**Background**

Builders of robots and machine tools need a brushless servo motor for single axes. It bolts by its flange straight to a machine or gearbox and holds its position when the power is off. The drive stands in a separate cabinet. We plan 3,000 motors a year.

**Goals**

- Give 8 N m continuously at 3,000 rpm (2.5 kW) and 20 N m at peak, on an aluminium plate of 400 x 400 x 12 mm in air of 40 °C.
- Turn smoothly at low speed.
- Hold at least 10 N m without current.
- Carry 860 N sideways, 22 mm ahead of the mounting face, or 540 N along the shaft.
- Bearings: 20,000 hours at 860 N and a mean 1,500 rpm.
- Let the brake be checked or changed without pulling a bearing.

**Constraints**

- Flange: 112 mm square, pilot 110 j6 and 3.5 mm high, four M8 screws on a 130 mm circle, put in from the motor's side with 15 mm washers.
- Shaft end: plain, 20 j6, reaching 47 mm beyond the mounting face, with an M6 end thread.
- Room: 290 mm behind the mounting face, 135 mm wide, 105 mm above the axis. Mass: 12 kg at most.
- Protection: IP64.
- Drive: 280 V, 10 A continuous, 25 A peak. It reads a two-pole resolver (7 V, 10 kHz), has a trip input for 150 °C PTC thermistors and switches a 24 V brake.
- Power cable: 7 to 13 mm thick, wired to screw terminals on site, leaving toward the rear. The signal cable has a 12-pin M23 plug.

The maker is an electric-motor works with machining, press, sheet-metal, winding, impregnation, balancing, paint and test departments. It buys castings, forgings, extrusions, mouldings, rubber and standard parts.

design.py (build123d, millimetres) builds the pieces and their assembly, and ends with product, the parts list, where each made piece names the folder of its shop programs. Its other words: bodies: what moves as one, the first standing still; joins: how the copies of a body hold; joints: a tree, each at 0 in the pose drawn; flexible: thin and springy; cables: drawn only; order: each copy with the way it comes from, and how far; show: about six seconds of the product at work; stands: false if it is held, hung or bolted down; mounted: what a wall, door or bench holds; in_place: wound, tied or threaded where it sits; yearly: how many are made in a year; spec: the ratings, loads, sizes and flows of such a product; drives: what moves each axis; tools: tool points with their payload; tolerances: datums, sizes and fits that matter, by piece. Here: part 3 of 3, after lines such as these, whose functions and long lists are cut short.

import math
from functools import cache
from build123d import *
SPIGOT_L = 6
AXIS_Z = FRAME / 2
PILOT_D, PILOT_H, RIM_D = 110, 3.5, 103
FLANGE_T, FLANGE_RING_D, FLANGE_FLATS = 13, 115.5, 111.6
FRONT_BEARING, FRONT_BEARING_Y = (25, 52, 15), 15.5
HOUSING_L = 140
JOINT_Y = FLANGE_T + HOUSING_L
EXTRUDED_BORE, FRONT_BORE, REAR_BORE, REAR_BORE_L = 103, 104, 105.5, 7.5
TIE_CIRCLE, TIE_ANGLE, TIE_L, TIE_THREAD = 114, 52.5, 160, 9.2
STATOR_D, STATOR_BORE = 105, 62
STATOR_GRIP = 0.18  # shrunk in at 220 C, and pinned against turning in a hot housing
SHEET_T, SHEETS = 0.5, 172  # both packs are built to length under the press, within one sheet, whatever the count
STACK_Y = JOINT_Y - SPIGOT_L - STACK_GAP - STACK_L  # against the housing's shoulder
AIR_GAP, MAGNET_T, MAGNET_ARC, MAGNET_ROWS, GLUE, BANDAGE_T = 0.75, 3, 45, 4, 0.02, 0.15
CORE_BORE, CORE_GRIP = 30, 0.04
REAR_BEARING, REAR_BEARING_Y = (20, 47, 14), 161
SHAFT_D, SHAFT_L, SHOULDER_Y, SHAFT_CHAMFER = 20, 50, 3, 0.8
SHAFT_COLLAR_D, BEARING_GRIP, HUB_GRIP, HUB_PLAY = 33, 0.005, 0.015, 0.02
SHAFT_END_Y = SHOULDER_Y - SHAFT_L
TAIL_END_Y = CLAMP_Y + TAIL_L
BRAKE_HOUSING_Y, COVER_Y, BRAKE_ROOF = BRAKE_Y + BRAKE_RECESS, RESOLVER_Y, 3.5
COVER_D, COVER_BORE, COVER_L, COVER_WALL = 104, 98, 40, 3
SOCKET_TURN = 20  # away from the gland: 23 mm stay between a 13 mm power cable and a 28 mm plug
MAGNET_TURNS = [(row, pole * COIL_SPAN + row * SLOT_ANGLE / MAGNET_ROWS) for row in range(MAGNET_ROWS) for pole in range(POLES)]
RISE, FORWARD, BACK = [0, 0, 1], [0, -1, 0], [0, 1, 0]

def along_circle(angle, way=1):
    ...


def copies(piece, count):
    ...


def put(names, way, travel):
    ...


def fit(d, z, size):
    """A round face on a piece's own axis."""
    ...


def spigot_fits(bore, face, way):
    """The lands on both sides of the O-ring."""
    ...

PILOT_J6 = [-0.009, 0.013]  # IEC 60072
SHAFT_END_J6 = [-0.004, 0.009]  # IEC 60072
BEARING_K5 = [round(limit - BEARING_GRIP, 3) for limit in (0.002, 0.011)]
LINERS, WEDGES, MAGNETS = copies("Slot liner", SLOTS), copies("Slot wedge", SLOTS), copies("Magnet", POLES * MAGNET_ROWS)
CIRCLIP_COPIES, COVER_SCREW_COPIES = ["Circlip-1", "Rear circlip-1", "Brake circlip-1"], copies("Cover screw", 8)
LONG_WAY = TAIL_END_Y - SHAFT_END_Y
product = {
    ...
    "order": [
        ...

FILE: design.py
        {"group": "rotor", "steps": [
            {"put": ["Shaft-1"]},  # for each press fit its far end stands on the anvil, so that no force passes through a bearing
            put("Balance ring-1", BACK, TAIL_END_Y),
            put("Core key-1", RISE, 20),
            put("@rotor pack", BACK, TAIL_END_Y - STACK_Y + 10),
            put("Balance ring-2", BACK, TAIL_END_Y - STACK_Y),
            *[put(name, along_circle(turn + MAGNET_ARC / 2 - 90), 20) for name, (_, turn) in zip(MAGNETS, MAGNET_TURNS)],
            {"put": ["Bandage-1"], "in_place": "wound"},
            put(["Rear bearing inner-1", "Rear bearing outer-1"], BACK, 110),
            put("Rear circlip-1", BACK, 90),
            put("Brake key-1", RISE, 20),
            put("Brake hub-1", BACK, 70),  # the wave washer and the rear shield pass over it
            put("Brake circlip-1", BACK, 50),
            put("Bearing keeper-1", FORWARD, 100),  # it hangs loose behind the bearing until its screws draw it up
            put(["Front bearing inner-1", "Front bearing outer-1"], FORWARD, 100),
            put("Circlip-1", FORWARD, 80),
            put("@front end", FORWARD, 100),
            put(copies("Keeper screw", 3), FORWARD, 45),
            put("Shaft ring-1", FORWARD, 80),
        ]},
        put("@rotor", FORWARD, LONG_WAY),
        {"group": "rear end", "steps": [
            {"put": ["Rear shield-1"]},
            put("Rear O-ring-1", FORWARD, 20),
            put("Wave washer-1", FORWARD, 90),
        ]},
        put("@rear end", BACK, 120),  # the stator's leads are drawn out through its saddle as it goes on; nothing that turns comes near them
        put(copies("Tie screw", 4), BACK, TIE_L + 10),
        put(["Brake magnet-1", "Brake armature-1", "Brake disc-1"], BACK, 85),  # into its recess, in the open; the shaft is turned until the hub finds the disc
        put(copies("Brake screw", 3), BACK, 60),
        put("Cover O-ring-1", BACK, 80),
        put("Brake housing-1", BACK, 85),
        put(COVER_SCREW_COPIES[:4], BACK, 85),
        put(["Resolver stator-1", "Resolver rotor-1"], BACK, 45),
        put("Resolver nut-1", BACK, 20),
        put(copies("Resolver clamp", 3), BACK, 20),
        put(copies("Clamp screw", 3), BACK, 20),
        put("Cover O-ring-2", BACK, 50),
        {"group": "cover", "steps": [
            {"put": ["Rear cover-1"]},
            put(["Signal socket shell-1", "Signal socket insert-1"], along_circle(SOCKET_TURN), 20),
            put(copies("Socket screw", 4), along_circle(SOCKET_TURN), 30),
        ]},
        put("@cover", BACK, 60),
        put(COVER_SCREW_COPIES[4:], BACK, 60),
        put("Box gasket-1", RISE, 20),
        {"group": "box", "steps": [
            {"put": ["Terminal box-1"]},
            put("Grommet-1", RISE, 30),
        ]},
        put("@box", RISE, 30),
        put(copies("Box screw", 4), RISE, 45),
        put(["Terminal strip housing-1", "Terminal strip clamps-1"], RISE, 30),
        put(copies("Strip screw", 2), RISE, 30),
        put("Earth washer-1", RISE, 30),
        put("Earth spring washer-1", RISE, 30),
        put("Earth screw-1", RISE, 30),
        put(["Gland body-1", "Gland ring-1", "Gland seal-1", "Gland nut-1"], BACK, 15),
        put("Lid gasket-1", RISE, 20),
        put("Lid-1", RISE, 20),
        put(copies("Lid washer", 4), RISE, 20),
        put(copies("Lid spring washer", 4), RISE, 20),
        put(copies("Lid screw", 4), RISE, 30),
        put(["Rating label-1", "Warning label-1", "Lid label-1"], RISE, 20),
    ],
    "show": [
        {"move": {"shaft": 90}, "seconds": 0.7},
        {"move": {"shaft": 180}, "seconds": 0.7},
        {"move": {"shaft": 1260}, "seconds": 2.3},
        {"move": {"shaft": 0}, "seconds": 2.3},
    ],
    "tolerances": {
        "Front shield": {"features": [fit(PILOT_D, -PILOT_H / 2, PILOT_J6), *spigot_fits(FRONT_BORE, FLANGE_T, 1)]},
        "Rear shield": {"features": [*spigot_fits(REAR_BORE, 0, -1), *spigot_fits(COVER_BORE, BRAKE_HOUSING_Y - JOINT_Y, 1)]},
        "Housing": {"features": [fit(FRONT_BORE, SPIGOT_L / 2, "H6"), fit(STATOR_D, HOUSING_L / 2, "H6"), fit(REAR_BORE, HOUSING_L - SPIGOT_L / 2, "H6")]},
        "Shaft": {"features": [fit(SHAFT_D, SHAFT_END_Y / 2, SHAFT_END_J6), *[fit(d + BEARING_GRIP, y + width / 2, BEARING_K5) for (d, _, width), y in ((FRONT_BEARING, FRONT_BEARING_Y), (REAR_BEARING, REAR_BEARING_Y))]]},
        "Stator lamination": {"features": [fit(STATOR_D + STATOR_GRIP, SHEET_T / 2, [-0.04, 0.065])]},
        "Rotor lamination": {"features": [fit(CORE_BORE, SHEET_T / 2, [-0.04, 0.025])]},
    },
    "stands": False,
    "mounted": ["Front shield-1"],
    "spec": {
        "grams": 10000,
        "volts": 280,
        "watts": 2500,
        "ip": 64,
        "mates": [["Front shield-1", "PCD 130"], ["Shaft-1", "M6"]],
        "loads": [  # the side load and the thrust are rated each on its own
            {"on": "Shaft-1", "newtons": 860, "way": [0, 0, -1], "at": [0, SHAFT_END_Y + SHAFT_L / 2, AXIS_Z]},
            {"on": "Shaft-1", "newtons": 540, "way": BACK, "at": [0, SHAFT_END_Y, AXIS_Z]},
            {"joint": "shaft", "newton_metres": 20},
        ],
    },
}
